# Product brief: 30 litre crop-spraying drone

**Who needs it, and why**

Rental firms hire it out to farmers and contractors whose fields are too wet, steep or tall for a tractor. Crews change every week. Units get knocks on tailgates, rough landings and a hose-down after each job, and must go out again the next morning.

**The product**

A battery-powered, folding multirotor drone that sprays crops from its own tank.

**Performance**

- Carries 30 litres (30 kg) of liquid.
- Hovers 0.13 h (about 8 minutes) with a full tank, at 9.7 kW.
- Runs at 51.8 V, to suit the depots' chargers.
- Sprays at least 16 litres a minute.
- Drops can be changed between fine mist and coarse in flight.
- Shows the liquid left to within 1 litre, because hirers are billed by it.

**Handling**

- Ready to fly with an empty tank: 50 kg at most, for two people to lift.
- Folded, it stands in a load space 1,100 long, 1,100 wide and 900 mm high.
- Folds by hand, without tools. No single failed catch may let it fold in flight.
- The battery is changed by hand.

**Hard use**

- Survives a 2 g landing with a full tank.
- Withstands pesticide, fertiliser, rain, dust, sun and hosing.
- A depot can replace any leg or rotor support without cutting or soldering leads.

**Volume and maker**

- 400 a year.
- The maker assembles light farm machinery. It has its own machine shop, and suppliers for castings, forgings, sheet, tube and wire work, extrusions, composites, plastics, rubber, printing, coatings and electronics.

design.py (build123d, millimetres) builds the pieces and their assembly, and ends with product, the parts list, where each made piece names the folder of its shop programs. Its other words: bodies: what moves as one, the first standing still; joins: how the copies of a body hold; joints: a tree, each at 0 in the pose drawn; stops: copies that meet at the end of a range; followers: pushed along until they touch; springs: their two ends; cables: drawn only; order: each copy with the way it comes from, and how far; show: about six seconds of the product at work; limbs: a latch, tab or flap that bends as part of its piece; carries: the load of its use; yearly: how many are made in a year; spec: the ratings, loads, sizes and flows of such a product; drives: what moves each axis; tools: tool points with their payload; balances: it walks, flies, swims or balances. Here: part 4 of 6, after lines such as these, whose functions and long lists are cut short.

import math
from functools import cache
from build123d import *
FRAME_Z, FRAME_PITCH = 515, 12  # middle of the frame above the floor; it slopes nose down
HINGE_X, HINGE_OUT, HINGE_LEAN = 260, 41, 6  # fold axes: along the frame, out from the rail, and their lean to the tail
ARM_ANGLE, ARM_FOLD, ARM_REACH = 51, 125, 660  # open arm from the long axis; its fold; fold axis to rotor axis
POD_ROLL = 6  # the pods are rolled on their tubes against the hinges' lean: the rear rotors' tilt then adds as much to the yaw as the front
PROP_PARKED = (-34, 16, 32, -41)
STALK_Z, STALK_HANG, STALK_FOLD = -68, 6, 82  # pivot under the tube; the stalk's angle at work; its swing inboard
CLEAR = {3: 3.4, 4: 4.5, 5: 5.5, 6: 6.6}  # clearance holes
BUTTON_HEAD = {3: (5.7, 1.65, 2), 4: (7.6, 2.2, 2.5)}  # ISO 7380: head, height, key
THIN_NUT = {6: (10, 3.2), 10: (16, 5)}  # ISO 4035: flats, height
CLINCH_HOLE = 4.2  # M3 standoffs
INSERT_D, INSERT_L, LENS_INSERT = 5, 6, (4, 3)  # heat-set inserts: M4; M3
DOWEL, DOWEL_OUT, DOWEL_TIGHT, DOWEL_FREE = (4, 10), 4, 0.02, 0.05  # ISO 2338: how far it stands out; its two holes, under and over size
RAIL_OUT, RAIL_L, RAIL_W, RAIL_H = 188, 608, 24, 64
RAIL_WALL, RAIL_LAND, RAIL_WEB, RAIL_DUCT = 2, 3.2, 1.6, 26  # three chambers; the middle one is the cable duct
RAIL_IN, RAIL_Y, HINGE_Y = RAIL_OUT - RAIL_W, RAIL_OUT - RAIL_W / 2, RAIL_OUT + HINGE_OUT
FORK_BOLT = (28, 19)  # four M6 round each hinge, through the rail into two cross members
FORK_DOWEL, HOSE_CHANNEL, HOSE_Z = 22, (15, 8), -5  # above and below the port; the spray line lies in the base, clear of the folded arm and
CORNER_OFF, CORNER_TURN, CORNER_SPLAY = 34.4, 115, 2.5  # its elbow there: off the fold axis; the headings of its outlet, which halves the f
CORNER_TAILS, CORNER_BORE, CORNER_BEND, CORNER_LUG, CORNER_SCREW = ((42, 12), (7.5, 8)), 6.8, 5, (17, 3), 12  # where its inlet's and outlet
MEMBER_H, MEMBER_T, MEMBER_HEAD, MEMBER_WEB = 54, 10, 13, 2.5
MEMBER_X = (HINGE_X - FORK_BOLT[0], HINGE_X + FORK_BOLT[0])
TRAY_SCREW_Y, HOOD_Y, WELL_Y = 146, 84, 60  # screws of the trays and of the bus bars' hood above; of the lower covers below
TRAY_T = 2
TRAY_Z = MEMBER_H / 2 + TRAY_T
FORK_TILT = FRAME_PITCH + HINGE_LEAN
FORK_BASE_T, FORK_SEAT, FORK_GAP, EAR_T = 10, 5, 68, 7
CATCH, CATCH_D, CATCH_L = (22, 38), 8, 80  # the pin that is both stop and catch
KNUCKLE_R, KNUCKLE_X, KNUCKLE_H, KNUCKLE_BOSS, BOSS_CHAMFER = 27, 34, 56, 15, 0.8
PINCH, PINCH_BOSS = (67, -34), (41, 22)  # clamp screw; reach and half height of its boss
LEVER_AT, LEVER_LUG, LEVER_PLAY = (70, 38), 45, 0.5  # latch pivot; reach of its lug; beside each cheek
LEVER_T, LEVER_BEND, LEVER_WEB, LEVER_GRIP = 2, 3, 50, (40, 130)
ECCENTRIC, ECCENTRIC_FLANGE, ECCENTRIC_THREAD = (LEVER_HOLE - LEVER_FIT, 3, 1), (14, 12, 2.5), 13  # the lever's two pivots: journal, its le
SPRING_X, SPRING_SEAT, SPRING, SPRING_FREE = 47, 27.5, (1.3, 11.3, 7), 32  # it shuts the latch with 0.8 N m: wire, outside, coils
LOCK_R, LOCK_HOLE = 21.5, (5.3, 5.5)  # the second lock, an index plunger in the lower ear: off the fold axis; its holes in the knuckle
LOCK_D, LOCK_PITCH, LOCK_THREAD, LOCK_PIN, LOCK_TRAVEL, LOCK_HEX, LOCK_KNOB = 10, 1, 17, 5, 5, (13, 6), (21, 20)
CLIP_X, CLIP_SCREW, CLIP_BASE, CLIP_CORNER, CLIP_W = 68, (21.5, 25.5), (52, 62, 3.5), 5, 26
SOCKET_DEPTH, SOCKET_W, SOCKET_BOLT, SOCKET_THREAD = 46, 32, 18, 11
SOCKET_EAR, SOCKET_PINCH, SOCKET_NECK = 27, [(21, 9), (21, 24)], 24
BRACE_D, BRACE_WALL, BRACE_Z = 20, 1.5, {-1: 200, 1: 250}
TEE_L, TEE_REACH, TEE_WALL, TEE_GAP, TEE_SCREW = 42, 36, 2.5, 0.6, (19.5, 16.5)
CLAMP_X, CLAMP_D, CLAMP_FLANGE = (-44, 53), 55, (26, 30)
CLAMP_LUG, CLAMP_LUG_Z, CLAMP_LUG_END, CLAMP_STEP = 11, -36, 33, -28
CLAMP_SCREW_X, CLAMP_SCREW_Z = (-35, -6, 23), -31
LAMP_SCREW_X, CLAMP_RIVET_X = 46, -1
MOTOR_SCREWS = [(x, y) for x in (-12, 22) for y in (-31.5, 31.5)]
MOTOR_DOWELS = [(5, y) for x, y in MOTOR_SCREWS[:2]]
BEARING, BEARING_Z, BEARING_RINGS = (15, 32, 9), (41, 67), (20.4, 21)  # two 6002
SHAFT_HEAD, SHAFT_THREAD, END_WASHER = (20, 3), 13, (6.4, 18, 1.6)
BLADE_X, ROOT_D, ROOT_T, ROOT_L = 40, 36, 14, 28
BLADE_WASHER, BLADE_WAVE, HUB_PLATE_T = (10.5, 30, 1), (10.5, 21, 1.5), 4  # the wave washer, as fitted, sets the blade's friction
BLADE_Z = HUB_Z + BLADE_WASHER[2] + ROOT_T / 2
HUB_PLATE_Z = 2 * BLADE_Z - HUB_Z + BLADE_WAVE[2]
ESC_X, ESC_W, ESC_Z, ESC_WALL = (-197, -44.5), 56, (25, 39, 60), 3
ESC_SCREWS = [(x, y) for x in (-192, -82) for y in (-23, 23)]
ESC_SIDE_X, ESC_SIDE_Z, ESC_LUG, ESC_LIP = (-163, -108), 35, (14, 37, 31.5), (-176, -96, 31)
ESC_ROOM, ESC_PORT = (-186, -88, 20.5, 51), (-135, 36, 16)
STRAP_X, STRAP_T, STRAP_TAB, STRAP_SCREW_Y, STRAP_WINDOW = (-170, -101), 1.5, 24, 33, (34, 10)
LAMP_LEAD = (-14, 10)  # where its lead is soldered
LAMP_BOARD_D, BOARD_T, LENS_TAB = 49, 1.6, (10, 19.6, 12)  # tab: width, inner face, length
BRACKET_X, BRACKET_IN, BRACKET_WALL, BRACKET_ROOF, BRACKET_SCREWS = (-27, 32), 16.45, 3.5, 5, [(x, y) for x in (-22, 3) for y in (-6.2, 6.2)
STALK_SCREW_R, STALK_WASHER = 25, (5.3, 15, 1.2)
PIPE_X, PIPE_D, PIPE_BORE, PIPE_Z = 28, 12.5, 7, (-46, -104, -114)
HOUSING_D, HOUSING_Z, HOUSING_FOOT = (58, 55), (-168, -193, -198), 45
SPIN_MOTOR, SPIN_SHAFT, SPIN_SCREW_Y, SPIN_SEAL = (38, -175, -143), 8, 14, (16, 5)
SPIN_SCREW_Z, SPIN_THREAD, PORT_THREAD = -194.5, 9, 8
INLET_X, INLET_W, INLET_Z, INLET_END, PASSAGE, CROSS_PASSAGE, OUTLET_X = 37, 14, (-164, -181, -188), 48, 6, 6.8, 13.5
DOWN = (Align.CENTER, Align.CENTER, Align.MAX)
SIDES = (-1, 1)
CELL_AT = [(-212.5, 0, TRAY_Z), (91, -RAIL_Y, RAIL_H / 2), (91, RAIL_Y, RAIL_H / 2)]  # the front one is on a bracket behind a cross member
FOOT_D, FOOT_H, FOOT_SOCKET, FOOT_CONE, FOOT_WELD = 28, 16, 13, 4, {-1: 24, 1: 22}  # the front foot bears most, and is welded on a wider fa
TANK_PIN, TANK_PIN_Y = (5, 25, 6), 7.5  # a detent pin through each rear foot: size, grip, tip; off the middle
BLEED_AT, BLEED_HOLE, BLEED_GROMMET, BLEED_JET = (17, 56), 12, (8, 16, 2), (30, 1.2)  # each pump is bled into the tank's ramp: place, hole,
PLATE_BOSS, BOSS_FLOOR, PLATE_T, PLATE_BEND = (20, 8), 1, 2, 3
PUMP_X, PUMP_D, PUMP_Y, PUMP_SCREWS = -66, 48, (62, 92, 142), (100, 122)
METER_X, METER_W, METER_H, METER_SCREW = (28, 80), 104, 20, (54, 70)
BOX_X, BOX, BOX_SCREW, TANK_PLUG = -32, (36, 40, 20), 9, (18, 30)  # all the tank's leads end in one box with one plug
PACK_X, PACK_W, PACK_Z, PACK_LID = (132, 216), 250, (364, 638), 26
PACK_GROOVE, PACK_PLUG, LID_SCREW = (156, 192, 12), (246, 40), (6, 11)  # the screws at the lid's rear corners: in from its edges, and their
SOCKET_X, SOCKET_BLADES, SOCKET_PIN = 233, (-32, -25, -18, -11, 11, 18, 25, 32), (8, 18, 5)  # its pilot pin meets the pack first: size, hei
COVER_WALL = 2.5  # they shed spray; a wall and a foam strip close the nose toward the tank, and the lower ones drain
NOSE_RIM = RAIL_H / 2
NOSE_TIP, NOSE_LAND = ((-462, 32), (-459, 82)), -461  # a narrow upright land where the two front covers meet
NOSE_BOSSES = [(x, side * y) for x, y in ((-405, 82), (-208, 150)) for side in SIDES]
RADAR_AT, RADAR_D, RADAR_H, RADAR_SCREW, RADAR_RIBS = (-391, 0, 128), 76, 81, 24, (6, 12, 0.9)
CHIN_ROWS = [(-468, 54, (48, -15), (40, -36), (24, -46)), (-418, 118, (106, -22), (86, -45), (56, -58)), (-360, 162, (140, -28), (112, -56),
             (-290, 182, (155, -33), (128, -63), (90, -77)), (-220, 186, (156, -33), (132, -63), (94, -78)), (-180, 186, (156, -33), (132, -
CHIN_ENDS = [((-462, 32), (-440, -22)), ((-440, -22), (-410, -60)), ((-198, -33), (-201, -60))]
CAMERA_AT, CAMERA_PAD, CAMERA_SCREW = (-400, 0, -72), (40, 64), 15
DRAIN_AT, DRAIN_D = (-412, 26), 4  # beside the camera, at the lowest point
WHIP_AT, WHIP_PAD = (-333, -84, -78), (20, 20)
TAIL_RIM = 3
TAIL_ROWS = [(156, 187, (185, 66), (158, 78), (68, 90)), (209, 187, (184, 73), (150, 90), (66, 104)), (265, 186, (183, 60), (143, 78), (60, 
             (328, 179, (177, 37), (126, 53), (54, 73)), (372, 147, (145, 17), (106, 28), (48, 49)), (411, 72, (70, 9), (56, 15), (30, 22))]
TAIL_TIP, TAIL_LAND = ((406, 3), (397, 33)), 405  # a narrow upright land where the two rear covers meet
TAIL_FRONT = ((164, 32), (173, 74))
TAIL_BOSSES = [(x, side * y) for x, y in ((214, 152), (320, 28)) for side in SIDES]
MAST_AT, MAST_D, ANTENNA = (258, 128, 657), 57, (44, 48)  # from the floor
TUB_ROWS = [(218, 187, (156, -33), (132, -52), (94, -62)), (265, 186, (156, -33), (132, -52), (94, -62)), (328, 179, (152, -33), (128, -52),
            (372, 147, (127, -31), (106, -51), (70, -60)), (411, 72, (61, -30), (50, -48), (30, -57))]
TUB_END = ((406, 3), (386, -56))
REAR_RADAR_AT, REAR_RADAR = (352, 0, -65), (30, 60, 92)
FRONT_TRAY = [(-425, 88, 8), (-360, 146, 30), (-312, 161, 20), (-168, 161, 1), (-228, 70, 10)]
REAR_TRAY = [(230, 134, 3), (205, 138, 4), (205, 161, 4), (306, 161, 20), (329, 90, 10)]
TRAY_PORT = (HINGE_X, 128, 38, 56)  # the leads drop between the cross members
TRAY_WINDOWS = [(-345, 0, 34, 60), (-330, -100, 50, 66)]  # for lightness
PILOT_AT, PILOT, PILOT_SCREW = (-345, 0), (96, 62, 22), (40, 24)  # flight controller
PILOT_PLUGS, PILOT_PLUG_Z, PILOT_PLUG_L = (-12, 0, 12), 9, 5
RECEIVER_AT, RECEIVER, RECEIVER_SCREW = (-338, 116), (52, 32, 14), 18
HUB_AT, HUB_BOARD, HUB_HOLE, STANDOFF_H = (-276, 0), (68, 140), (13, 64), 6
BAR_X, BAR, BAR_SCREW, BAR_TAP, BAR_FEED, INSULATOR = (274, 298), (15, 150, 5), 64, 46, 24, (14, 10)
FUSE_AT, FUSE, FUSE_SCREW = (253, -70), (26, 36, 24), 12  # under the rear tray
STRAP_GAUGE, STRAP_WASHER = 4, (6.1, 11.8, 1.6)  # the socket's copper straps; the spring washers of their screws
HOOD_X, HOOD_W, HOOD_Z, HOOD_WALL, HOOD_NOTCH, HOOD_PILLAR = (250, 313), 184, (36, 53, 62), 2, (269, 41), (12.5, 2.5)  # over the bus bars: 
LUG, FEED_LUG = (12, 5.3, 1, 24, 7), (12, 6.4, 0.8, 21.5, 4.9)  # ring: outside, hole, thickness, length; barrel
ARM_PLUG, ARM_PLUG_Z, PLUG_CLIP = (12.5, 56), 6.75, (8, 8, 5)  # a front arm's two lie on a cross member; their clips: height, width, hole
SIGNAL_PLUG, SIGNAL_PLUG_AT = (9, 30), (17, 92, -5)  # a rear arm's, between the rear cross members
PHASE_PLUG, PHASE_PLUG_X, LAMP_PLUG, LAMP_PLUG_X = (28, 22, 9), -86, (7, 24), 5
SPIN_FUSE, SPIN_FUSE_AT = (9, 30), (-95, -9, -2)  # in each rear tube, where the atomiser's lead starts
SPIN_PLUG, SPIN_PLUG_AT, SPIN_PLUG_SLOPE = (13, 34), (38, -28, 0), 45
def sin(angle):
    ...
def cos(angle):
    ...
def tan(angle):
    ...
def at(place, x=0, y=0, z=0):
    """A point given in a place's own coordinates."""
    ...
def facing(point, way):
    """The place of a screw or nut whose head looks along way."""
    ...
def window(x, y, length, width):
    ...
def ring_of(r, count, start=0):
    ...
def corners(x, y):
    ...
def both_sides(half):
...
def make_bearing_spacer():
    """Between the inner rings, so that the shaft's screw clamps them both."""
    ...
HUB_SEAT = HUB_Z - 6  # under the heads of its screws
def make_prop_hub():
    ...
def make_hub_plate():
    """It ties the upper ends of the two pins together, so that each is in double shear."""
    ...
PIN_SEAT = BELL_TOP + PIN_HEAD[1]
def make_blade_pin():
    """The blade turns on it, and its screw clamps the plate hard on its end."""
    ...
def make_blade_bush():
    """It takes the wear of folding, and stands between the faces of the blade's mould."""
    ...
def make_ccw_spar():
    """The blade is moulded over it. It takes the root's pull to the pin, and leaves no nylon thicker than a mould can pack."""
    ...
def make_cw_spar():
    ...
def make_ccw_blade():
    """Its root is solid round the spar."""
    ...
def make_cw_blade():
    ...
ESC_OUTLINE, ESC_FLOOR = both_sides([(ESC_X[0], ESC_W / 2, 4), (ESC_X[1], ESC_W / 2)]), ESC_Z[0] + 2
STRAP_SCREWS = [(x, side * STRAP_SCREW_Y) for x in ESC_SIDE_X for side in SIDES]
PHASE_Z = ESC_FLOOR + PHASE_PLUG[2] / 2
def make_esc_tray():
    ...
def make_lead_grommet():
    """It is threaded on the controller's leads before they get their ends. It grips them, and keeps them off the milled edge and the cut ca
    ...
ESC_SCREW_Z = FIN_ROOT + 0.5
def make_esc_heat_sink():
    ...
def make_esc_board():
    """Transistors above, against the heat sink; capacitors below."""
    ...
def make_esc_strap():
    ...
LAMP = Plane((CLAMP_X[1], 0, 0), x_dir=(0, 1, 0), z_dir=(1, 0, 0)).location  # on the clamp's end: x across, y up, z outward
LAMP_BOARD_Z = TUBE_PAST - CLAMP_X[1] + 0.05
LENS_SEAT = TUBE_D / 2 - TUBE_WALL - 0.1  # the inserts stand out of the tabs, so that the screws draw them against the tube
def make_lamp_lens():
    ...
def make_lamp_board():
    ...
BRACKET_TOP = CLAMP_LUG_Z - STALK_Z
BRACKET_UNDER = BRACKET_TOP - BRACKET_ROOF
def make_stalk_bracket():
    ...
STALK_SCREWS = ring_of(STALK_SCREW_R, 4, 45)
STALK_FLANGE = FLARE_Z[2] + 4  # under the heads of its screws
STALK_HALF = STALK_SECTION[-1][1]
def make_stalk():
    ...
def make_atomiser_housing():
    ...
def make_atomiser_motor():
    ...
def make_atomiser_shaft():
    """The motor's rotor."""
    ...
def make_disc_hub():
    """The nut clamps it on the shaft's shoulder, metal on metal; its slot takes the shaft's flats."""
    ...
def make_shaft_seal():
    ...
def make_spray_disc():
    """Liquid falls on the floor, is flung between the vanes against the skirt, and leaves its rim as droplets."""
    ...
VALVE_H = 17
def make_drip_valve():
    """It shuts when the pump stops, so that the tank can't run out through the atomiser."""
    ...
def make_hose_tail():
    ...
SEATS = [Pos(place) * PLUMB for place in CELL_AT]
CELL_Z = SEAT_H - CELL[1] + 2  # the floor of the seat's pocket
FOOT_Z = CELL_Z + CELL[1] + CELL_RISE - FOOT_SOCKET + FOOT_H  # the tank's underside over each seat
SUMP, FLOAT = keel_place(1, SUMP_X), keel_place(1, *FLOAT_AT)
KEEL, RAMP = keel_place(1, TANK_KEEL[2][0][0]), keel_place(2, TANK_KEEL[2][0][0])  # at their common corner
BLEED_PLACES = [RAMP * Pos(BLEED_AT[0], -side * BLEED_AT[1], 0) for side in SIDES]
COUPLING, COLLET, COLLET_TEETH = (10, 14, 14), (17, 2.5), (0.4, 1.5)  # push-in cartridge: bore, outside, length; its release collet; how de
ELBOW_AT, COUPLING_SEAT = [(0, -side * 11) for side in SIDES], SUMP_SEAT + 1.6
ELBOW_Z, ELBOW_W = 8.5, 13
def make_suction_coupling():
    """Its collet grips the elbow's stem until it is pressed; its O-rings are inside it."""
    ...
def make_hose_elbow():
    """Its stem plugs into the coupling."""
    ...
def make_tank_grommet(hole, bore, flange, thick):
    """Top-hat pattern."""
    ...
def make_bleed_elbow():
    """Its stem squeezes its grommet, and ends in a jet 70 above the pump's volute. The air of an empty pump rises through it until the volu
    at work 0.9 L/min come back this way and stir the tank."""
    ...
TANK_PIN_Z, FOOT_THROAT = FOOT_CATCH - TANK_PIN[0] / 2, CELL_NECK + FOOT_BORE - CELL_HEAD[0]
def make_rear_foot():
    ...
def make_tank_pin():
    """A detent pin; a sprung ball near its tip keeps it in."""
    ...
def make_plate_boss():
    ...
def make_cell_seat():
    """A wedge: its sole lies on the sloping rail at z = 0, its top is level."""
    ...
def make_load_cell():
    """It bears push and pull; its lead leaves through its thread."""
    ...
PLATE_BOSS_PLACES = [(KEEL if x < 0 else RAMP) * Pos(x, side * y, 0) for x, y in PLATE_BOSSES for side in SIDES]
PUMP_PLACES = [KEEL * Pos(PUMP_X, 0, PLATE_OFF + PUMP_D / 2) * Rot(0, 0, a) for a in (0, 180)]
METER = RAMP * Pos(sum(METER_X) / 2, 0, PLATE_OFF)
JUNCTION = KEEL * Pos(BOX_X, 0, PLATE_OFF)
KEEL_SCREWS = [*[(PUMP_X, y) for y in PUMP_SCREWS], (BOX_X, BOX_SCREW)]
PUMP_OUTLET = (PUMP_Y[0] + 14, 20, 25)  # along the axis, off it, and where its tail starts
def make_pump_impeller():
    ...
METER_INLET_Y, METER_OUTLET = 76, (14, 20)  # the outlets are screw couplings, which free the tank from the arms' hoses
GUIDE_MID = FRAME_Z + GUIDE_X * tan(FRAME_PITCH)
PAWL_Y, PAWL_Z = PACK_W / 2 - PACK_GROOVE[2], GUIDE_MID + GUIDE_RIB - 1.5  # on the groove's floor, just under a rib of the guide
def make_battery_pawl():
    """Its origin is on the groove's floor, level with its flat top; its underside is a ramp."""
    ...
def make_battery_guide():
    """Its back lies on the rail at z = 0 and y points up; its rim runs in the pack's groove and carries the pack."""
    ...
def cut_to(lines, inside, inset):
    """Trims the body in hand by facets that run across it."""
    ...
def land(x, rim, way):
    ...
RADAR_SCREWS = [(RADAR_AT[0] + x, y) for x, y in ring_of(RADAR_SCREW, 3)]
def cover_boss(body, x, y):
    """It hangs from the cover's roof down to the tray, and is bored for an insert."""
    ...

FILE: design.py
def rail_side(end, way):
    """The room of the rails and cross members, open upward or downward, as a notch in a cover."""
    x, z = RAIL_L / 2 + 1, -way * (RAIL_H / 2 + 0.3)
    with BuildPart() as notch:
        prism(SIDE_VIEW, [(end * x, z), (end * (x + 4), z + way * 90), (0, z + way * 90), (0, z)], -2 * RAIL_OUT, 2 * RAIL_OUT)
    return notch.part


def wells(end, inset):
    """Screw wells of a lower cover, seen from outside or, with an inset, from inside."""
    with BuildPart() as well:
        posts([(end * x, side * WELL_Y, -MEMBER_H / 2 - COVER_WALL + inset) for x in MEMBER_X for side in SIDES], -Z, 10 + 2 * inset, 60, 14 + 2 * inset)
    return well.part


def well_holes(end):
    with BuildPart() as pins:
        posts([(end * x, side * WELL_Y, 1 - MEMBER_H / 2) for x in MEMBER_X for side in SIDES], -Z, CLEAR[4], 6)
    return pins.part


def pad(place, size, inset):
    """A flat for a camera or radar under a lower cover."""
    prism(Plane.XY, window(*place[:2], size[0] - 2 * inset, size[1] - 2 * inset), place[2] + inset, place[2] + 45, 6 - inset, taper=-3)


def pad_holes(place, pitch):
    with BuildPart() as pins:
        posts([(place[0], side * pitch, place[2] - 1) for side in SIDES], Z, CLEAR[4], 5)
        posts([(place[0], 0, place[2] - 1)], Z, 9, 5)
    return pins.part


@cache
def chin_body(inset):
    with BuildPart() as chin:
        add(creased(CHIN_ROWS, NOSE_RIM, inset))
        cut_to([*CHIN_ENDS, land(NOSE_LAND, NOSE_RIM, -1)], (-300, 0, 0), inset)
        pad(CAMERA_AT, CAMERA_PAD, inset)
        pad(WHIP_AT, WHIP_PAD, inset)
    return chin.part


@cache
def tub_body(inset):
    rows = [(TUB_ROWS[0][0] - 2 * bool(inset), *TUB_ROWS[0][1:]), *TUB_ROWS[1:]]  # open toward the pack
    with BuildPart() as tub:
        add(creased(rows, TAIL_RIM, inset))
        cut_to([TUB_END, land(TAIL_LAND, TAIL_RIM, -1)], (0, 0, 0), inset)
        pad(REAR_RADAR_AT, (REAR_RADAR[0] + 4, REAR_RADAR[1] + 4), inset)
    return tub.part


@cache
def well_walls(body, end):
    with BuildPart() as walls:
        add(wells(end, COVER_WALL))
        add(body(COVER_WALL / 2), mode=Mode.INTERSECT)
    return walls.part


def chin_holes():
    with BuildPart() as pins:
        posts([Vector(WHIP_AT) - Z], Z, CLEAR[6], 5)
        posts([(DRAIN_AT[0], side * DRAIN_AT[1], CAMERA_AT[2] - 1) for side in SIDES], Z, DRAIN_D, 5)
    return pins.part


def lower_cover(body, end, *openings):
    with BuildPart() as cover:
        add(body(0))
        add(body(COVER_WALL), mode=Mode.SUBTRACT)
        add(rail_side(end, 1), mode=Mode.SUBTRACT)
        add(well_walls(body, end))
        for cut in (wells(end, 0), well_holes(end), *openings):
            add(cut, mode=Mode.SUBTRACT)
    return cover.part


def make_chin_cover():
    return lower_cover(chin_body, -1, pad_holes(CAMERA_AT, CAMERA_SCREW), chin_holes())


def make_belly_cover():
    return lower_cover(tub_body, 1, pad_holes(REAR_RADAR_AT, CAMERA_SCREW))


MASTS = [FRAME.inverse() * Pos(MAST_AT[0], side * MAST_AT[1], MAST_AT[2]) for side in SIDES]
MAST_FOOT = (5, 5.5, 42)  # the antennas' pedestals lean and taper so that they draw: shift, spread, depth
ANTENNA_SCREW = 14


@cache
def tail_body(inset):
    with BuildPart() as tail:
        add(creased(TAIL_ROWS, TAIL_RIM, inset))
        cut_to([TAIL_TIP, land(TAIL_LAND, TAIL_RIM, 1), TAIL_FRONT], (300, 0, 0), inset)
        for mast in MASTS:
            with BuildPart(mode=Mode.PRIVATE) as pedestal:
                with BuildSketch(Plane(mast).offset(-inset)):
                    Circle(MAST_D / 2 - inset)
                with BuildSketch(Plane(mast * Pos(MAST_FOOT[0], 0, -MAST_FOOT[2]))):
                    Circle(MAST_D / 2 + MAST_FOOT[1] - inset)
                loft()
            add(pedestal.part)
    return tail.part


def battery_bay():
    """The way of the pack and of its plug, through the tail cover."""
    back, half = PACK_X[1] + 5, PACK_W / 2 + 6
    with BuildPart() as bay:
        prism(Plane(FRAME.inverse()), both_sides([(0, half), (back, half, 8), (back, PACK_PLUG[1] + 4, 4), (PACK_PLUG[0] + 6, PACK_PLUG[1] + 4, 6)]), FRAME_Z, FRAME_Z + 200, taper=-0.7)
    return bay.part


def mast_holes():
    with BuildPart() as pins:
        for mast in MASTS:
            posts([at(mast, 0, side * ANTENNA_SCREW, -COVER_WALL / 2) + 3 * Z for side in SIDES], -Z, CLEAR[4] + 0.5, 6)
            posts([at(mast, z=3)], -Z, 10, 9)
    return pins.part


def make_tail_cover():
    with BuildPart() as cover:
        add(tail_body(0))
        add(tail_body(COVER_WALL), mode=Mode.SUBTRACT)
        add(rail_side(1, -1), mode=Mode.SUBTRACT)
        for place in TAIL_BOSSES:
            add(cover_boss(tail_body, *place))
        add(battery_bay(), mode=Mode.SUBTRACT)
        add(mast_holes(), mode=Mode.SUBTRACT)
    return cover.part


# ================================================================ electrics
def make_front_radar():
    r = RADAR_D / 2
    with BuildPart() as radar:
        turned([(0, 0), (r, 0), (r, 3), (r - 1, 3), (r - 1, 5), (r + 0.5, 5), (r + 0.5, 17), (r - 1.5, 20), (r - 3, RADAR_H, 4), (0, RADAR_H)])
        count, wide, high = RADAR_RIBS
        for k in range(count):
            prism(SIDE_VIEW.rotated((0, 0, 360 * k / count)), [(0, 17), (r - 1.4 + high, 17), (r - 2.9 + high, RADAR_H - 6), (r - 6, RADAR_H - 1), (0, RADAR_H - 1)], -wide / 2, wide / 2)
        holes(level(ring_of(RADAR_SCREW, 3), 0), Z, 4, 8)
    return radar.part


def make_antenna():
    d, high = ANTENNA
    with BuildPart() as antenna:
        turned([(0, 0), (d / 2, 0), (d / 2 - 2, high, 3), (0, high)])
        holes([(0, side * ANTENNA_SCREW, 0) for side in SIDES], Z, 4, 8)
    return antenna.part


def make_camera():
    """The forward camera with its two night lights."""
    with BuildPart() as camera:
        prism(SIDE_VIEW, [(-20, 0), (16, 0), (-6, -50, 4), (-26, -64, 3), (-50, -56, 3), (-34, -16, 3)], -22, 22)
        ahead = Vector(-40, 0, 16).normalized()
        posts([Vector(-42, 0, -36) - ahead], ahead, 16, 4)
        posts([Vector(-46, side * 14, -46) - ahead for side in SIDES], ahead, 10, 2.5)
        holes([(0, side * CAMERA_SCREW, 0) for side in SIDES], -Z, 4, 8)
    return camera.part


def make_rear_radar():
    thick, wide, high = REAR_RADAR
    with BuildPart() as radar:
        prism(SIDE_VIEW, [(-thick / 2, 0), (thick / 2, 0), (thick / 2 + 7, -high + 36, 6), (thick / 2 + 7, -high, 3), (-4, -high, 3), (-4, -high + 36, 6)], -wide / 2, wide / 2)
        holes([(0, side * CAMERA_SCREW, 0) for side in SIDES], -Z, 4, 8)
    return radar.part


def tray_screws(end):
    return [(end * x, side * TRAY_SCREW_Y) for x in MEMBER_X for side in SIDES]


def spread(centre, offsets):
    return [(centre[0] + x, centre[1] + y) for x, y in offsets]


PILOT_SCREWS = spread(PILOT_AT, corners(*PILOT_SCREW[::-1]))
RECEIVER_SCREWS = spread(RECEIVER_AT, [(side * RECEIVER_SCREW, 0) for side in SIDES])
HUB_POSTS = spread(HUB_AT, corners(*HUB_HOLE))
HOOD_SCREWS = [(MEMBER_X[1], side * HOOD_Y) for side in SIDES]
FUSE_SCREWS = spread(FUSE_AT, [(0, side * FUSE_SCREW) for side in SIDES])
FUSE_Z = MEMBER_H / 2 - FUSE[2] / 4  # where its leads enter
INSULATORS = [(x, side * BAR_SCREW) for x in BAR_X for side in SIDES]
PLUG_SCREWS = [(250, side * 30) for side in SIDES]


def tray(half, end, drilled, windows=()):
    x, y, long, wide = TRAY_PORT
    with BuildPart() as plate:
        with BuildSketch():
            add(outline(both_sides(half)))
            for opening in (*[(end * x, side * y, long, wide) for side in SIDES], *windows):
                add(outline(window(*opening), 10), mode=Mode.SUBTRACT)
            for d, places in [(CLEAR[4], tray_screws(end)), *drilled]:
                with Locations(*places):
                    Circle(d / 2, mode=Mode.SUBTRACT)
        extrude(amount=TRAY_T)
    return plate.part


CAMERA_PORT = (-402, 0)


def make_front_tray():
    return tray(FRONT_TRAY, -1, [(CLEAR[4], [*NOSE_BOSSES, *PILOT_SCREWS, *RECEIVER_SCREWS]), (CLINCH_HOLE, HUB_POSTS), (20, [CAMERA_PORT])], TRAY_WINDOWS)


def make_rear_tray():
    return tray(REAR_TRAY, 1, [(CLEAR[4], [*TAIL_BOSSES, *PLUG_SCREWS, *FUSE_SCREWS, *HOOD_SCREWS]), (CLEAR[5], INSULATORS)])


def make_flight_controller():
    wide, long, high = PILOT
    with BuildPart() as pilot:
        prism(Plane.XY, window(0, 0, long, wide), 0, high, 5)
        with Locations((0, 0, high)):
            with GridLocations(1, 7, 1, 9):
                Box(long, 4, 6, align=DOWN, mode=Mode.SUBTRACT)
        for side in SIDES:
            posts([(x, side * wide / 2, PILOT_PLUG_Z) for x in PILOT_PLUGS], side * Y, 9, PILOT_PLUG_L)
        posts([(-long / 2, 2 * y, PILOT_PLUG_Z) for y in PILOT_PLUGS], -X, 9, PILOT_PLUG_L)
        holes(level(corners(*PILOT_SCREW[::-1]), 0), Z, 4, 8)
    return pilot.part


def make_receiver():
    long, wide, high = RECEIVER
    with BuildPart() as receiver:
        prism(Plane.XY, window(0, 0, long, wide), 0, high, 3)
        holes([(side * RECEIVER_SCREW, 0, 0) for side in SIDES], Z, 4, 8)
    return receiver.part


def make_hub_board():
    with BuildPart() as board:
        with BuildSketch():
            RectangleRounded(*HUB_BOARD, 3)
            with Locations(*corners(*HUB_HOLE)):
                Circle(3.2 / 2, mode=Mode.SUBTRACT)
        extrude(amount=BOARD_T)
    return board.part


BAR_Z = TRAY_Z + INSULATOR[1]
BAR_TOP = BAR_Z + BAR[2]
BAR_TAPS = {5: [(0, -BAR_TAP), (0, BAR_TAP)], 6: [(0, BAR_FEED)]}


def make_bus_bar():
    with BuildPart() as bar:
        with BuildSketch():
            RectangleRounded(*BAR[:2], 3)
            with Locations(*[(0, side * BAR_SCREW) for side in SIDES]):
                Circle(CLEAR[5] / 2, mode=Mode.SUBTRACT)
            for d, places in BAR_TAPS.items():
                with Locations(*places):
                    Circle(d / 2, mode=Mode.SUBTRACT)
        extrude(amount=BAR[2])
    return bar.part


def hood_shell(inset):
    (front, back), (_, skirt, top) = HOOD_X, HOOD_Z
    with BuildPart() as shell:
        prism(Plane.XY, window((front + back) / 2, 0, back - front - 2 * inset, HOOD_W - 2 * inset), skirt, top - inset, 6 - inset, taper=1)
    return shell.part


def hood_openings():
    """The notch round the socket, and the wells of the two screws."""
    (notch, side), (pillar, floor), (_, skirt, top) = HOOD_NOTCH, HOOD_PILLAR, HOOD_Z
    with BuildPart() as openings:
        prism(Plane.XY, window(notch - side, 0, 2 * side, 2 * side), skirt, top + 2 * HOOD_WALL, 2, taper=-1)
        posts(level(HOOD_SCREWS, TRAY_Z + floor), Z, BUTTON_HEAD[4][0] + 0.5, top - TRAY_Z, pillar - 3.2)
    return openings.part


def make_bar_hood():
    """A roof over the bus bars, with a barrier between them and a lip that leads drips past the socket."""
    (front, _), (low, skirt, top), t, (notch, side), (pillar, floor), middle = HOOD_X, HOOD_Z, HOOD_WALL, HOOD_NOTCH, HOOD_PILLAR, sum(BAR_X) / 2
    barrier = [(-HOOD_Y, low), (BAR_FEED - 11, low), (BAR_FEED - 10, skirt), (BAR_FEED + 10, skirt), (BAR_FEED + 11, low), (HOOD_Y, low), (HOOD_Y, top), (-HOOD_Y, top)]  # it steps over the far strap
    with BuildPart() as hood:
        prism(END_VIEW, barrier, middle - t, middle + t)
        prism(Plane.XY, window(middle, 0, t, HOOD_W), top - t / 2, low, mode=Mode.INTERSECT, taper=0.6)
        add(hood_shell(0) - hood_shell(t))
        prism(Plane.XY, window((front + notch) / 2 + t, 0, notch - front, 2 * (side + t)), top, top + t, 2, taper=5)
        posts(level(HOOD_SCREWS, top - t / 2), -Z, pillar, top - t / 2 - TRAY_Z, pillar - 1)
        add(hood_openings(), mode=Mode.SUBTRACT)
        holes(level(HOOD_SCREWS, TRAY_Z), Z, CLEAR[4], floor)
    return hood.part


def make_insulator():
    """A moulded spacer with a stud below and a bush above."""
    with BuildPart() as spacer:
        with BuildSketch():
            RegularPolygon(INSULATOR[0] / 2, 6, major_radius=False)
        extrude(amount=INSULATOR[1])
        shank(5, 9)
        holes([(0, 0, INSULATOR[1])], -Z, 5, 8)
    return spacer.part


def make_fuse_holder():
    """A fuse for each spray pump, and one for the avionics alone."""
    wide, long, high = FUSE
    with BuildPart() as holder:
        prism(Plane.XY, window(0, 0, wide, long), 0, -high / 2, 2)
        prism(Plane.XY, window(0, 0, wide - 2, long - 10), -high / 2, -high, 2)  # its cap
        holes([(0, side * FUSE_SCREW, 0) for side in SIDES], -Z, 4, 8)
    return holder.part


def make_cable_lug(ring, hole, t, long, barrel):
    with BuildPart() as lug:
        posts([O], Z, ring, t)
        slab((0, long / 2), (-barrel / 2 + 1, barrel / 2 - 1), (0, t))
        posts([(long / 2 - 1, 0, barrel / 2)], X, barrel, long / 2 + 1)
        slab((long / 2 - 1, long / 2 + 2), (-barrel / 2 + 1, barrel / 2 - 1), (0, 2 * t))
        holes([O], Z, hole, t)
    return lug.part


def make_flat_plug(long, wide, high):
    """Two halves, mated."""
    with BuildPart() as plug:
        prism(END_VIEW, window(0, 0, wide, high), -long / 2, long / 2, high / 2 - 0.5)
        prism(END_VIEW, window(0, 0, 2 * wide, 2 * high), -0.25, 0.25, mode=Mode.SUBTRACT)
        prism(END_VIEW, window(0, 0, wide - 2, high - 2), -1, 1, high / 2 - 1.5)
    return plug.part


def make_round_plug(d, long):
    """Two halves in their boots, screwed together; a sealed fuse holder looks the same."""
    half = [(0.28 * d, 0), (0.4 * d, 0.2 * long), (0.4 * d, 0.35 * long), (d / 2, 0.35 * long)]
    with BuildPart() as plug:
        turned([(0, 0), *half, *[(r, long - z) for r, z in reversed(half)], (0, long)])
    return plug.part


def make_plug_clip():
    """Its arrow snaps into a cross member's web."""
    (high, wide, hole), bore, r = PLUG_CLIP, 0.8 * ARM_PLUG[0], PLUG_CLIP[2] / 2 - 0.05
    with BuildPart() as clip:
        turned([(0, 3), (wide / 2, 3), (wide / 2, 0), (r, 0), (r, -MEMBER_WEB), (r + 0.45, -MEMBER_WEB - 0.2), (r - 1, -MEMBER_WEB - 3), (0, -MEMBER_WEB - 3)])
        slab((-1.2, 1.2), (-hole, hole), (0, -MEMBER_WEB - 3), Mode.SUBTRACT)
        posts([(0, -wide / 2, high)], Y, bore + 2.4, wide)
        holes([(0, -wide / 2, high)], Y, bore, wide)
        slab((-0.43 * bore, 0.43 * bore), (-wide, wide), (high, high + bore), Mode.SUBTRACT)
    return clip.part


FEEDS = [(x, side * BAR_FEED) for x, side in zip(BAR_X, SIDES)]


def make_battery_socket():
    """Blades for the pack's plug, and a sleeved copper strap to each bus bar; in the frame's coordinates.
    Its blades and pilot pin stand on a carrier that floats 1.5 each way, so that the guides alone hold the pack; it is drawn in one."""
    world, t = Plane(FRAME.inverse()), STRAP_GAUGE
    with BuildPart() as socket:
        prism(world, window(SOCKET_X + 1, 0, 28, 2 * PACK_PLUG[1]), PACK_Z[1] - 60, PACK_Z[1] - 0.5, 3)
        split(bisect_by=Plane.XY.offset(TRAY_Z))
        slab((240, 258), (-PACK_PLUG[1] + 3, PACK_PLUG[1] - 3), (TRAY_Z, BAR_TOP + 12))
        for y in SOCKET_BLADES:
            prism(world, window(SOCKET_X, y, 14, 2), PACK_Z[1] - 1, PACK_Z[1] + 10)
            prism(world, window(SOCKET_X, y, 14, 2), PACK_Z[1] + 10, PACK_Z[1] + 12, taper=20)
        (d, high, point), up = SOCKET_PIN, world.z_dir
        posts([at(world.location, SOCKET_X, 0, PACK_Z[1] - 1)], up, d, high - point + 1)
        posts([at(world.location, SOCKET_X, 0, PACK_Z[1] + high - point)], up, d, point, d - point)
        for x, y in FEEDS:
            prism(SIDE_VIEW, [(250, BAR_TOP + 8), (x - 10, BAR_TOP + 8), (x - 7, BAR_TOP + t), (x + 8, BAR_TOP + t), (x + 8, BAR_TOP), (x - 9, BAR_TOP), (x - 12, BAR_TOP + 8 - t), (250, BAR_TOP + 8 - t)], -y - 9, -y + 9)
        holes(level(FEEDS, BAR_TOP), Z, CLEAR[6], t)
        holes(level(PLUG_SCREWS, TRAY_Z), Z, 4, 8)
    return socket.part


def make_whip():
    """The receiver's aerial."""
    with BuildPart() as whip:
        turned([(0, 7), (3, 7), (3, 0), (4.5, 0), (4.5, -6), (2, -10), (1.8, -70, 1), (0, -70)])
    return whip.part


# ================================================================ places
def heads(places, points, way):
    """Screws, nuts or washers at the same points of several places."""
    return [place * facing(point, way) for place in places for point in points]


def both_faces(places, x, y, z):
    """One on each side of the places' XY plane, looking outward."""
    return [place * facing((x, y, side * z), side * Z) for place in places for side in SIDES]


CORNERS = [(end, side) for end in SIDES for side in SIDES]
CORNER_NAMES = ["front left", "front right", "rear left", "rear right"]
HALF_TURN = {True: 180, False: 0}
RAILS = [FRAME * Pos(0, side * RAIL_Y, 0) for side in SIDES]
PORTS = [rail * facing((end * HINGE_X, side * RAIL_W / 2, 0), side * Y) for rail in RAILS for end in SIDES for side in SIDES]
MEMBERS = [FRAME * Pos(end * x, 0, 0) for end in SIDES for x in MEMBER_X]
HINGES = [FRAME * Pos(end * HINGE_X, side * HINGE_Y, 0) * Rot(0, FORK_TILT, 0) for end, side in CORNERS]
FORKS = [hinge * Rot(0, HALF_TURN[end < 0], 0) for hinge, (end, side) in zip(HINGES, CORNERS)]
HEADINGS = [side * (90 - end * (90 - ARM_ANGLE)) for end, side in CORNERS]
ARMS = [hinge * Rot(0, 0, heading) for hinge, heading in zip(HINGES, HEADINGS)]
KNUCKLES = [arm * Rot(HALF_TURN[end == side], 0, 0) for arm, (end, side) in zip(ARMS, CORNERS)]
PODS = [arm * Pos(ARM_REACH, 0, 0) * Rot(-side * POD_ROLL, 0, 0) for arm, (end, side) in zip(ARMS, CORNERS)]
ROTORS = [pod * Rot(0, 0, parked - heading) for pod, parked, heading in zip(PODS, PROP_PARKED, HEADINGS)]
BLADES = [rotor * Rot(0, 0, angle) * Pos(BLADE_X, 0, BLADE_Z) for rotor in ROTORS for angle in (0, 180)]
LAMPS = [pod * LAMP for pod in PODS]
BRACKETS = [pod * Pos(0, 0, STALK_Z) for pod in PODS[2:]]
STALKS = [bracket * Rot(0, STALK_HANG, 0) for bracket in BRACKETS]
CLIPS = [FRAME * Pos(end * CLIP_X, side * RAIL_OUT, 0) * Rot(0, HALF_TURN[end > 0], 0) for end, side in CORNERS]
LEGS = [leg_place(end, side) for end, side in CORNERS]
BRACES = [Pos(0, -RAIL_Y, 0) * leg_place(end, 1, BRACE_Z[end]) for end in SIDES]
TEES = [Plane(at(leg_place(end, side, BRACE_Z[end])), x_dir=-side * Y, z_dir=Y.cross(leg_way(end))).location for end, side in CORNERS]
GUIDES = [Plane((GUIDE_X, side * RAIL_IN, GUIDE_MID), x_dir=side * X, z_dir=-side * Y).location for side in SIDES]
CELL_SEATS = [FRAME * Pos(place) for place in CELL_AT]
CELLS = [FRAME * seat * Pos(0, 0, CELL_Z) for seat in SEATS]
FEET_AT = [cell * Pos(0, 0, FOOT_Z - CELL_Z) * Rot(0, 0, HALF_TURN[y < 0]) for cell, (_, y, _) in zip(CELLS, CELL_AT)]
PIN_SHOULDER = math.sqrt((FOOT_D / 2) ** 2 - (TANK_PIN_Y - 4) ** 2)  # where a pin's shoulder meets its foot; the pins are pulled toward the tail
TANK_PINS = [foot * Plane((side * PIN_SHOULDER, TANK_PIN_Y, TANK_PIN_Z), x_dir=Y, z_dir=side * X).location for foot, side in zip(FEET_AT[1:], SIDES)]
PAWLS = [Pos(GUIDE_X, side * PAWL_Y, PAWL_Z) * Rot(0, 0, HALF_TURN[side < 0]) for side in SIDES]
TANK_SOCKET = FRAME * JUNCTION * facing((0, BOX[1] / 2, BOX[2] / 2), Y)
SPIN_PLUGS = [stalk * facing(SPIN_PLUG_AT, (-cos(SPIN_PLUG_SLOPE), 0, -sin(SPIN_PLUG_SLOPE))) for stalk in STALKS]
COUPLINGS = [FRAME * SUMP * Pos(x, y, COUPLING_SEAT) for x, y in ELBOW_AT]
ELBOWS, BLEEDS = [place * Pos(0, 0, COLLET[1]) for place in COUPLINGS], [FRAME * place for place in BLEED_PLACES]
HINGE_ELBOWS = [FRAME * Pos(HINGE_X + CORNER_X, side * (HINGE_Y - CORNER_OFF), HOSE_Z) * Rot(HALF_TURN[side < 0], 0, 0) for side in SIDES]
PLATE_POSTS = [FRAME * place for place in PLATE_BOSS_PLACES]
PUMPS = [FRAME * place for place in PUMP_PLACES]
ANTENNAS = [FRAME * mast for mast in MASTS]
BARS = [FRAME * Pos(x, 0, BAR_Z) * Rot(0, 0, HALF_TURN[side < 0]) for x, side in zip(BAR_X, SIDES)]
# on each end of each bar lie two lugs, for the rear arm of that side and the front arm of the other
LUG_SPLAY = 45
LUGS = [FRAME * Pos(x, side * y, BAR_TOP) * Rot(0, 0, side * (90 + k * LUG_SPLAY * way)) for x, way in zip(BAR_X, (1, -1)) for side in SIDES for k, y in enumerate((BAR_SCREW, BAR_TAP))]
# each front arm is fed from the other side's rail, so that its plugs lie in line; z runs from the frame's end of a plug to the arm's
PLUG_CLIPS = [member * Plane((-side * MEMBER_WEB / 2, -side * PLUG_CLIP_Y, z), x_dir=Z, z_dir=-side * X).location for member, side in zip(MEMBERS[1::-1], SIDES) for z in (ARM_PLUG_Z, -ARM_PLUG_Z)]
ARM_PLUGS = [member * facing((-side * (MEMBER_WEB / 2 + PLUG_CLIP[0]), -side * ARM_PLUG[1] / 2, z), side * Y) for member, side in zip(MEMBERS[1::-1], SIDES) for z in (ARM_PLUG_Z, -ARM_PLUG_Z)]
SIGNAL_PLUGS = [FRAME * facing((HINGE_X + SIGNAL_PLUG_AT[0], side * SIGNAL_PLUG_AT[1], SIGNAL_PLUG_AT[2]), side * Y) for side in SIDES]
FEED_LUGS = [FRAME * Pos(x, y, BAR_TOP + STRAP_GAUGE) * Rot(0, 0, -math.copysign(90, y)) for x, y in FEEDS]

FORK_SCREWS = [FRAME * facing((end * HINGE_X + x, side * (RAIL_OUT + FORK_SEAT), z), side * Y) for end, side in CORNERS for x, z in corners(*FORK_BOLT)]
FORK_PINS = [FRAME * facing((end * HINGE_X, side * (RAIL_OUT - DOWEL_OUT), z * FORK_DOWEL), side * Y) for end, side in CORNERS for z in SIDES]
LOCK_SEATS = [hinge * facing((0, -side * LOCK_R, -EAR_Z), -Z) for hinge, (end, side) in zip(HINGES, CORNERS)]
LOCKS = [seat * Pos(0, 0, THIN_NUT[LOCK_D][1]) for seat in LOCK_SEATS]
ECCENTRICS = [knuckle * Pos(*LEVER_AT, side * KNUCKLE_H / 2) * Rot(0, HALF_TURN[side < 0], 0) for knuckle in KNUCKLES for side in SIDES]

KNUCKLE_RIVETS = [knuckle * facing(point, way) for knuckle in KNUCKLES for point, way in zip(ROOT_RIVETS, RIVET_WAYS)]
CLAMP_RIVETS = [pod * facing((CLAMP_RIVET_X, side * CLAMP_D / 2, 0), side * Y) for pod in PODS for side in SIDES]
CLIP_SCREWS = [clip * facing((x, side * CLIP_BASE[2], z), side * Y) for clip, (end, side) in zip(CLIPS, CORNERS) for x, z in corners(*CLIP_SCREW)]
LEG_BOLTS = heads([FRAME], [(end * HINGE_X + way * SOCKET_BOLT, side * RAIL_Y, RAIL_LAND - RAIL_H / 2) for end, side in CORNERS for way in SIDES], Z)
LEG_SCREWS = [leg * facing((x, -end * SOCKET_CHEEK, z), -end * Y) for leg, (end, side) in zip(LEGS, CORNERS) for x, z in SOCKET_PINCH]
TEE_POINTS = [(TEE_SCREW[0], side * TEE_SCREW[1]) for side in SIDES]
ESC_SIDE_SCREWS = [pod * facing((x, side * ESC_W / 2, ESC_SIDE_Z), side * Y) for pod in PODS for side in SIDES for x in ESC_SIDE_X]
LAMP_SCREWS, LENS_INSERTS = [[pod * facing((LAMP_SCREW_X, side * y, 0), side * Y) for pod in PODS for side in SIDES] for y in (CLAMP_D / 2, LENS_SEAT)]
BRACKET_OUT = BRACKET_IN + BRACKET_WALL - 0.6 + (BRACKET_TOP + 4) * tan(0.6)  # its cheeks at the pivot
COVER_BOSSES = [*NOSE_BOSSES, *TAIL_BOSSES]
WELL_POINTS = [(end * x, side * WELL_Y, -MEMBER_H / 2 - COVER_WALL) for end in SIDES for x in MEMBER_X for side in SIDES]
SENSOR_SCREWS = [*heads([FRAME], level(RADAR_SCREWS, RADAR_AT[2] - COVER_WALL), -Z),
                 *heads([FRAME], [(x, side * CAMERA_SCREW, z + COVER_WALL) for x, y, z in (CAMERA_AT, REAR_RADAR_AT) for side in SIDES], Z),
                 *heads(ANTENNAS, [(0, side * ANTENNA_SCREW, -COVER_WALL) for side in SIDES], -Z)]
PUMP_BOLTS = heads([FRAME * KEEL], [(x, side * y, PLATE_BOSS[1]) for side in SIDES for x, y in KEEL_SCREWS], -Z)
METER_BOLTS = heads([FRAME * RAMP], [(METER_SCREW[0], side * METER_SCREW[1], PLATE_BOSS[1]) for side in SIDES], -Z)


def hose_tails(n):
    """The tails of the left or right spray line, in the way of the flow; z runs from each one's root to its tip."""
    side, pump, stalk = SIDES[n], PUMPS[n], STALKS[n]
    return [ELBOWS[n] * facing((ELBOW_W / 2 + 2, 0, ELBOW_Z), X), pump * facing((0, PUMP_Y[0], 0), -Y), pump * facing((-side * PUMP_OUTLET[2], *PUMP_OUTLET[:2]), -side * X),
            FRAME * METER * facing(((METER_X[0] - METER_X[1]) / 2, -side * METER_INLET_Y, METER_H / 2), -X),
            *[HINGE_ELBOWS[n] * facing(way * start, way) for way, (start, _) in zip(CORNER_WAYS, CORNER_TAILS)], stalk * Pos(PIPE_X, 0, PIPE_Z[0] + VALVE_H),
            stalk * facing((PIPE_X, 0, PIPE_Z[1]), -Z), stalk * Pos(INLET_X, 0, INLET_Z[0] + 3)]


TAILS = [hose_tails(n) for n in (0, 1)]


if __name__ == "__main__":
    rail, member, knuckle, front_tube, rear_tube = make_side_rail(), make_cross_member(), make_knuckle(), make_arm_tube(), make_rear_arm_tube()
    lever, eccentric, spring, lock_body, plunger = make_latch_lever(), make_lever_eccentric(), make_latch_spring(), make_lock_body(), make_lock_plunger()
    left_fork, right_fork, left_clip, right_clip = make_left_fork(), make_right_fork(), make_left_clip(), make_right_clip()
    front_socket, rear_socket, brace, tee = make_front_socket(), make_rear_socket(), make_skid_brace(), make_tee_half()
    clamp, base, stator, magnets, yoke, cap, shaft = make_pod_clamp(), make_motor_base(), make_stator(), make_magnet_ring(), make_rotor_yoke(), make_rotor_cap(), make_rotor_shaft()
    spacer, hub, hub_plate, cw_blade, ccw_blade = make_bearing_spacer(), make_prop_hub(), make_hub_plate(), make_cw_blade(), make_ccw_blade()
    esc_tray, heat_sink, esc_board, strap, lens, lamp_board = make_esc_tray(), make_esc_heat_sink(), make_esc_board(), make_esc_strap(), make_lamp_lens(), make_lamp_board()
    bracket, stalk, housing, spin_motor, spin_shaft, seal = make_stalk_bracket(), make_stalk(), make_atomiser_housing(), make_atomiser_motor(), make_atomiser_shaft(), make_shaft_seal()
    disc, valve, tail, plug, elbow, impeller = make_spray_disc(), make_drip_valve(), make_hose_tail(), make_passage_plug(), make_hose_elbow(), make_pump_impeller()
    seat, cell, foot, boss, guide, antenna = make_cell_seat(), make_load_cell(), make_rear_foot(), make_plate_boss(), make_battery_guide(), make_antenna()
    bar, insulator, lug, feed_lug, pawl, tank_pin = make_bus_bar(), make_insulator(), make_cable_lug(*LUG), make_cable_lug(*FEED_LUG), make_battery_pawl(), make_tank_pin()
    arm_plug, phase_plug, lamp_plug, spin_plug, spin_fuse = make_round_plug(*ARM_PLUG), make_flat_plug(*PHASE_PLUG), make_round_plug(*LAMP_PLUG), make_round_plug(*SPIN_PLUG), make_round_plug(*SPIN_FUSE)
    bush, port_bush, pivot, blade_pin, blade_bush = make_hinge_bush(), make_port_bush(), make_pivot_screw(), make_blade_pin(), make_blade_bush()
    cw_spar, ccw_spar = make_cw_spar(), make_ccw_spar()
    coupling, bleed_elbow, bleed_grommet, hinge_elbow = make_suction_coupling(), make_bleed_elbow(), make_tank_grommet(BLEED_HOLE, *BLEED_GROMMET), make_hinge_elbow()
    lead_grommet, hub_insert, plug_clip, signal_plug = make_lead_grommet(), make_disc_hub(), make_plug_clip(), make_round_plug(*SIGNAL_PLUG)
    inner_ring, outer_ring = make_ring(BEARING[0], BEARING_RINGS[0], BEARING[2]), make_ring(BEARING_RINGS[1], BEARING[1], BEARING[2])
    insert = make_ring(4, INSERT_D, INSERT_L, -INSERT_L)

    assembly = Compound(children=[
        *[place * rail for place in RAILS],  # Side rail
        *[place * port_bush for place in PORTS],  # Port bush
        *[place * member for place in MEMBERS],  # Cross member
        *[place * left_fork for place in FORKS[::2]],  # Left fork
        *[place * right_fork for place in FORKS[1::2]],  # Right fork
        *[place * make_cap_screw(6, 40) for place in FORK_SCREWS],  # Fork screw
        *[place * Rot(180, 0, 0) * bush for place in both_faces(HINGES, 0, 0, FORK_GAP / 2)],  # Hinge bush
        *[place * Pos(*CATCH, -CATCH_L / 2) * make_dowel(CATCH_D, CATCH_L) for place in KNUCKLES],  # Catch pin
        *[place * make_dowel(*DOWEL) for place in FORK_PINS],  # Fork dowel
        *[place * lock_body for place in LOCKS],  # Lock body
        *[place * plunger for place in LOCKS],  # Lock plunger
        *[place * make_thin_nut(LOCK_D) for place in LOCK_SEATS],  # Lock nut
        *[place * left_clip for place in CLIPS[::2]],  # Left clip
        *[place * right_clip for place in CLIPS[1::2]],  # Right clip
        *[place * make_button_screw(3, 8) for place in CLIP_SCREWS],  # Clip screw
        *[place * front_socket for place in LEGS[:2]],  # Front socket
        *[place * rear_socket for place in LEGS[2:]],  # Rear socket
        *[place * make_cap_screw(5, 12) for place in LEG_BOLTS],  # Socket bolt
        *[place * make_cap_screw(4, 20) for place in LEG_SCREWS],  # Socket screw
        Location() * make_left_skid(),  # Left skid-1
        Location() * make_right_skid(),  # Right skid-1
        *[place * brace for place in BRACES],  # Skid brace
        *[place * Rot(angle, 0, 0) * tee for place in TEES for angle in (0, 180)],  # Tee half
        *[place * make_cap_screw(4, 16) for place in heads(TEES, level(TEE_POINTS, TEE_BOSS_H), Z)],  # Tee screw
        *[place * make_lock_nut(4) for place in heads(TEES, level(TEE_POINTS, -TEE_BOSS_H), -Z)],  # Tee nut

        *[place * knuckle for place in KNUCKLES],  # Knuckle
        *[place * pivot for place in both_faces(HINGES, 0, 0, PIVOT_SEAT)],  # Pivot screw
        *[place * Pos(*PINCH, PINCH_BOSS[1]) * make_cap_screw(5, 40) for place in KNUCKLES],  # Knuckle screw
        *[place * lever for place in KNUCKLES],  # Latch lever
        *[place * eccentric for place in ECCENTRICS],  # Lever eccentric
        *[place * Pos(0, -ECCENTRIC[2], ECCENTRIC[1] + ECCENTRIC_FLANGE[2]) * make_cap_screw(5, 16) for place in ECCENTRICS],  # Lever screw
        *[place * make_cap_screw(3, 6) for place in both_faces(KNUCKLES, *LEVER_STOP, KNUCKLE_H / 2)],  # Stop screw
        *[place * spring for place in heads(KNUCKLES, [(SPRING_X, SPRING_SEAT, 0)], Y)],  # Latch spring
        *[place * make_button_screw(4, 10) for place in heads(KNUCKLES, [(SPRING_X, LEVER_WEB + LEVER_T, 0)], Y)],  # Spring screw
        *[place * make_lock_nut(4) for place in heads(KNUCKLES, [(SPRING_X, LEVER_WEB, 0)], -Y)],  # Spring nut
        *[place * front_tube for place in PODS[:2]],  # Arm tube
        *[place * rear_tube for place in PODS[2:]],  # Rear arm tube
        *[place * make_blind_rivet(4.8) for place in KNUCKLE_RIVETS],  # Knuckle rivet

        *[place * clamp for place in PODS],  # Pod clamp
        *[place * make_cap_screw(4, 20) for place in heads(PODS, [(x, -CLAMP_LUG, CLAMP_SCREW_Z) for x in CLAMP_SCREW_X], -Y)],  # Clamp screw
        *[place * make_blind_rivet(4) for place in CLAMP_RIVETS],  # Clamp rivet
        *[place * base for place in PODS],  # Motor base
        *[place * make_dowel(*DOWEL) for place in heads(PODS, level(MOTOR_DOWELS, CLAMP_FLANGE[1] - DOWEL_OUT), Z)],  # Motor dowel
        *[place * make_cap_screw(4, 12) for place in heads(PODS, level(MOTOR_SCREWS, CLAMP_FLANGE[0]), -Z)],  # Motor screw
        *[place * stator for place in PODS],  # Stator
        *[place * Pos(0, 0, z) * outer_ring for place in PODS for z in BEARING_Z],  # Bearing outer ring
        *[place * Pos(0, 0, z) * inner_ring for place in PODS for z in BEARING_Z],  # Bearing inner ring
        *[place * spacer for place in ROTORS],  # Bearing spacer
        *[place * magnets for place in ROTORS],  # Magnet ring
        *[place * yoke for place in ROTORS],  # Rotor yoke
        *[place * cap for place in ROTORS],  # Rotor cap
        *[place * shaft for place in ROTORS],  # Rotor shaft
        *[place * make_ring(*END_WASHER) for place in heads(ROTORS, [(0, 0, BEARING_Z[0])], -Z)],  # Shaft washer
        *[place * make_cap_screw(6, 12) for place in heads(ROTORS, [(0, 0, BEARING_Z[0] - END_WASHER[2])], -Z)],  # Shaft screw
        *[place * hub for place in ROTORS],  # Propeller hub
        *[place * make_cap_screw(4, 12) for place in heads(ROTORS, level(HUB_SCREWS, HUB_SEAT), Z)],  # Hub screw
        *[place * Pos(0, 0, PIN_SEAT - BLADE_Z) * blade_pin for place in BLADES],  # Blade pin
        *[place * cw_blade for place in BLADES[:2] + BLADES[6:]],  # Clockwise blade
        *[place * ccw_blade for place in BLADES[2:6]],  # Anticlockwise blade
        *[place * cw_spar for place in BLADES[:2] + BLADES[6:]],  # Clockwise spar
        *[place * ccw_spar for place in BLADES[2:6]],  # Anticlockwise spar
        *[place * blade_bush for place in BLADES],  # Blade bush
        *[place * make_ring(*BLADE_WASHER) for place in both_faces(BLADES, 0, 0, ROOT_T / 2)],  # Blade washer
        *[place * Pos(0, 0, ROOT_T / 2 + BLADE_WASHER[2]) * make_ring(*BLADE_WAVE) for place in BLADES],  # Blade wave washer
        *[place * Pos(0, 0, HUB_PLATE_Z) * hub_plate for place in ROTORS],  # Hub plate
        *[place * Pos(0, 0, HUB_PLATE_Z + HUB_PLATE_T - BLADE_Z) * make_cap_screw(5, 10) for place in BLADES],  # Blade screw
        *[place * esc_tray for place in PODS],  # Controller tray
        *[place * Pos(ESC_PORT[0], 0, ESC_FLOOR) * lead_grommet for place in PODS],  # Lead grommet
        *[place * heat_sink for place in PODS],  # Heat sink
        *[place * esc_board for place in PODS],  # Speed controller
        *[place * strap for place in PODS],  # Controller strap
        *[place * make_cap_screw(3, 20) for place in heads(PODS, level(ESC_SCREWS, ESC_SCREW_Z), Z)],  # Sink screw
        *[place * make_button_screw(3, 8) for place in ESC_SIDE_SCREWS],  # Side screw
        *[place * make_button_screw(3, 8) for place in heads(PODS, level(STRAP_SCREWS, STRAP_TAB - STRAP_T), -Z)],  # Strap screw
        *[place * lens for place in LAMPS],  # Lamp lens
        *[place * Pos(0, 0, LAMP_BOARD_Z) * lamp_board for place in LAMPS],  # Lamp board
        *[place * make_ring(3, *LENS_INSERT, -LENS_INSERT[1]) for place in LENS_INSERTS],  # Lens insert
        *[place * make_button_screw(3, 8) for place in LAMP_SCREWS],  # Lamp screw
        *[place * arm_plug for place in ARM_PLUGS],  # Arm plug
        *[place * plug_clip for place in PLUG_CLIPS],  # Plug clip
        *[place * signal_plug for place in SIGNAL_PLUGS],  # Signal plug
        *[place * Pos(PHASE_PLUG_X, 0, PHASE_Z) * phase_plug for place in PODS],  # Phase plug
        *[place * lamp_plug for place in heads(PODS, [(LAMP_PLUG_X, *LAMP_LEAD)], X)],  # Lamp plug

        *[place * bracket for place in BRACKETS],  # Stalk bracket
        *[place * make_button_screw(4, 10) for place in heads(BRACKETS, level(BRACKET_SCREWS, BRACKET_UNDER), -Z)],  # Bracket screw
        *[place * stalk for place in STALKS],  # Stalk
        *[place * facing((0, side * STALK_HALF, 0), side * Y) * make_ring(*STALK_WASHER) for place in STALKS for side in SIDES],  # Stalk washer
        *[place * make_cap_screw(5, 50) for place in heads(BRACKETS, [(0, -BRACKET_OUT, 0)], -Y)],  # Stalk bolt
        *[place * make_lock_nut(5) for place in heads(BRACKETS, [(0, BRACKET_OUT, 0)], Y)],  # Stalk nut
        *[place * housing for place in STALKS],  # Atomiser housing
        *[place * make_cap_screw(3, 10) for place in heads(STALKS, level(STALK_SCREWS, STALK_FLANGE), Z)],  # Housing screw
        *[place * spin_motor for place in STALKS],  # Atomiser motor
        *[place * spin_shaft for place in STALKS],  # Atomiser rotor
        *[place * make_cap_screw(3, 25) for place in heads(STALKS, [(0, side * SPIN_SCREW_Y, SPIN_SCREW_Z) for side in SIDES], -Z)],  # Atomiser screw
        *[place * Pos(0, 0, HOUSING_Z[2]) * seal for place in STALKS],  # Shaft seal
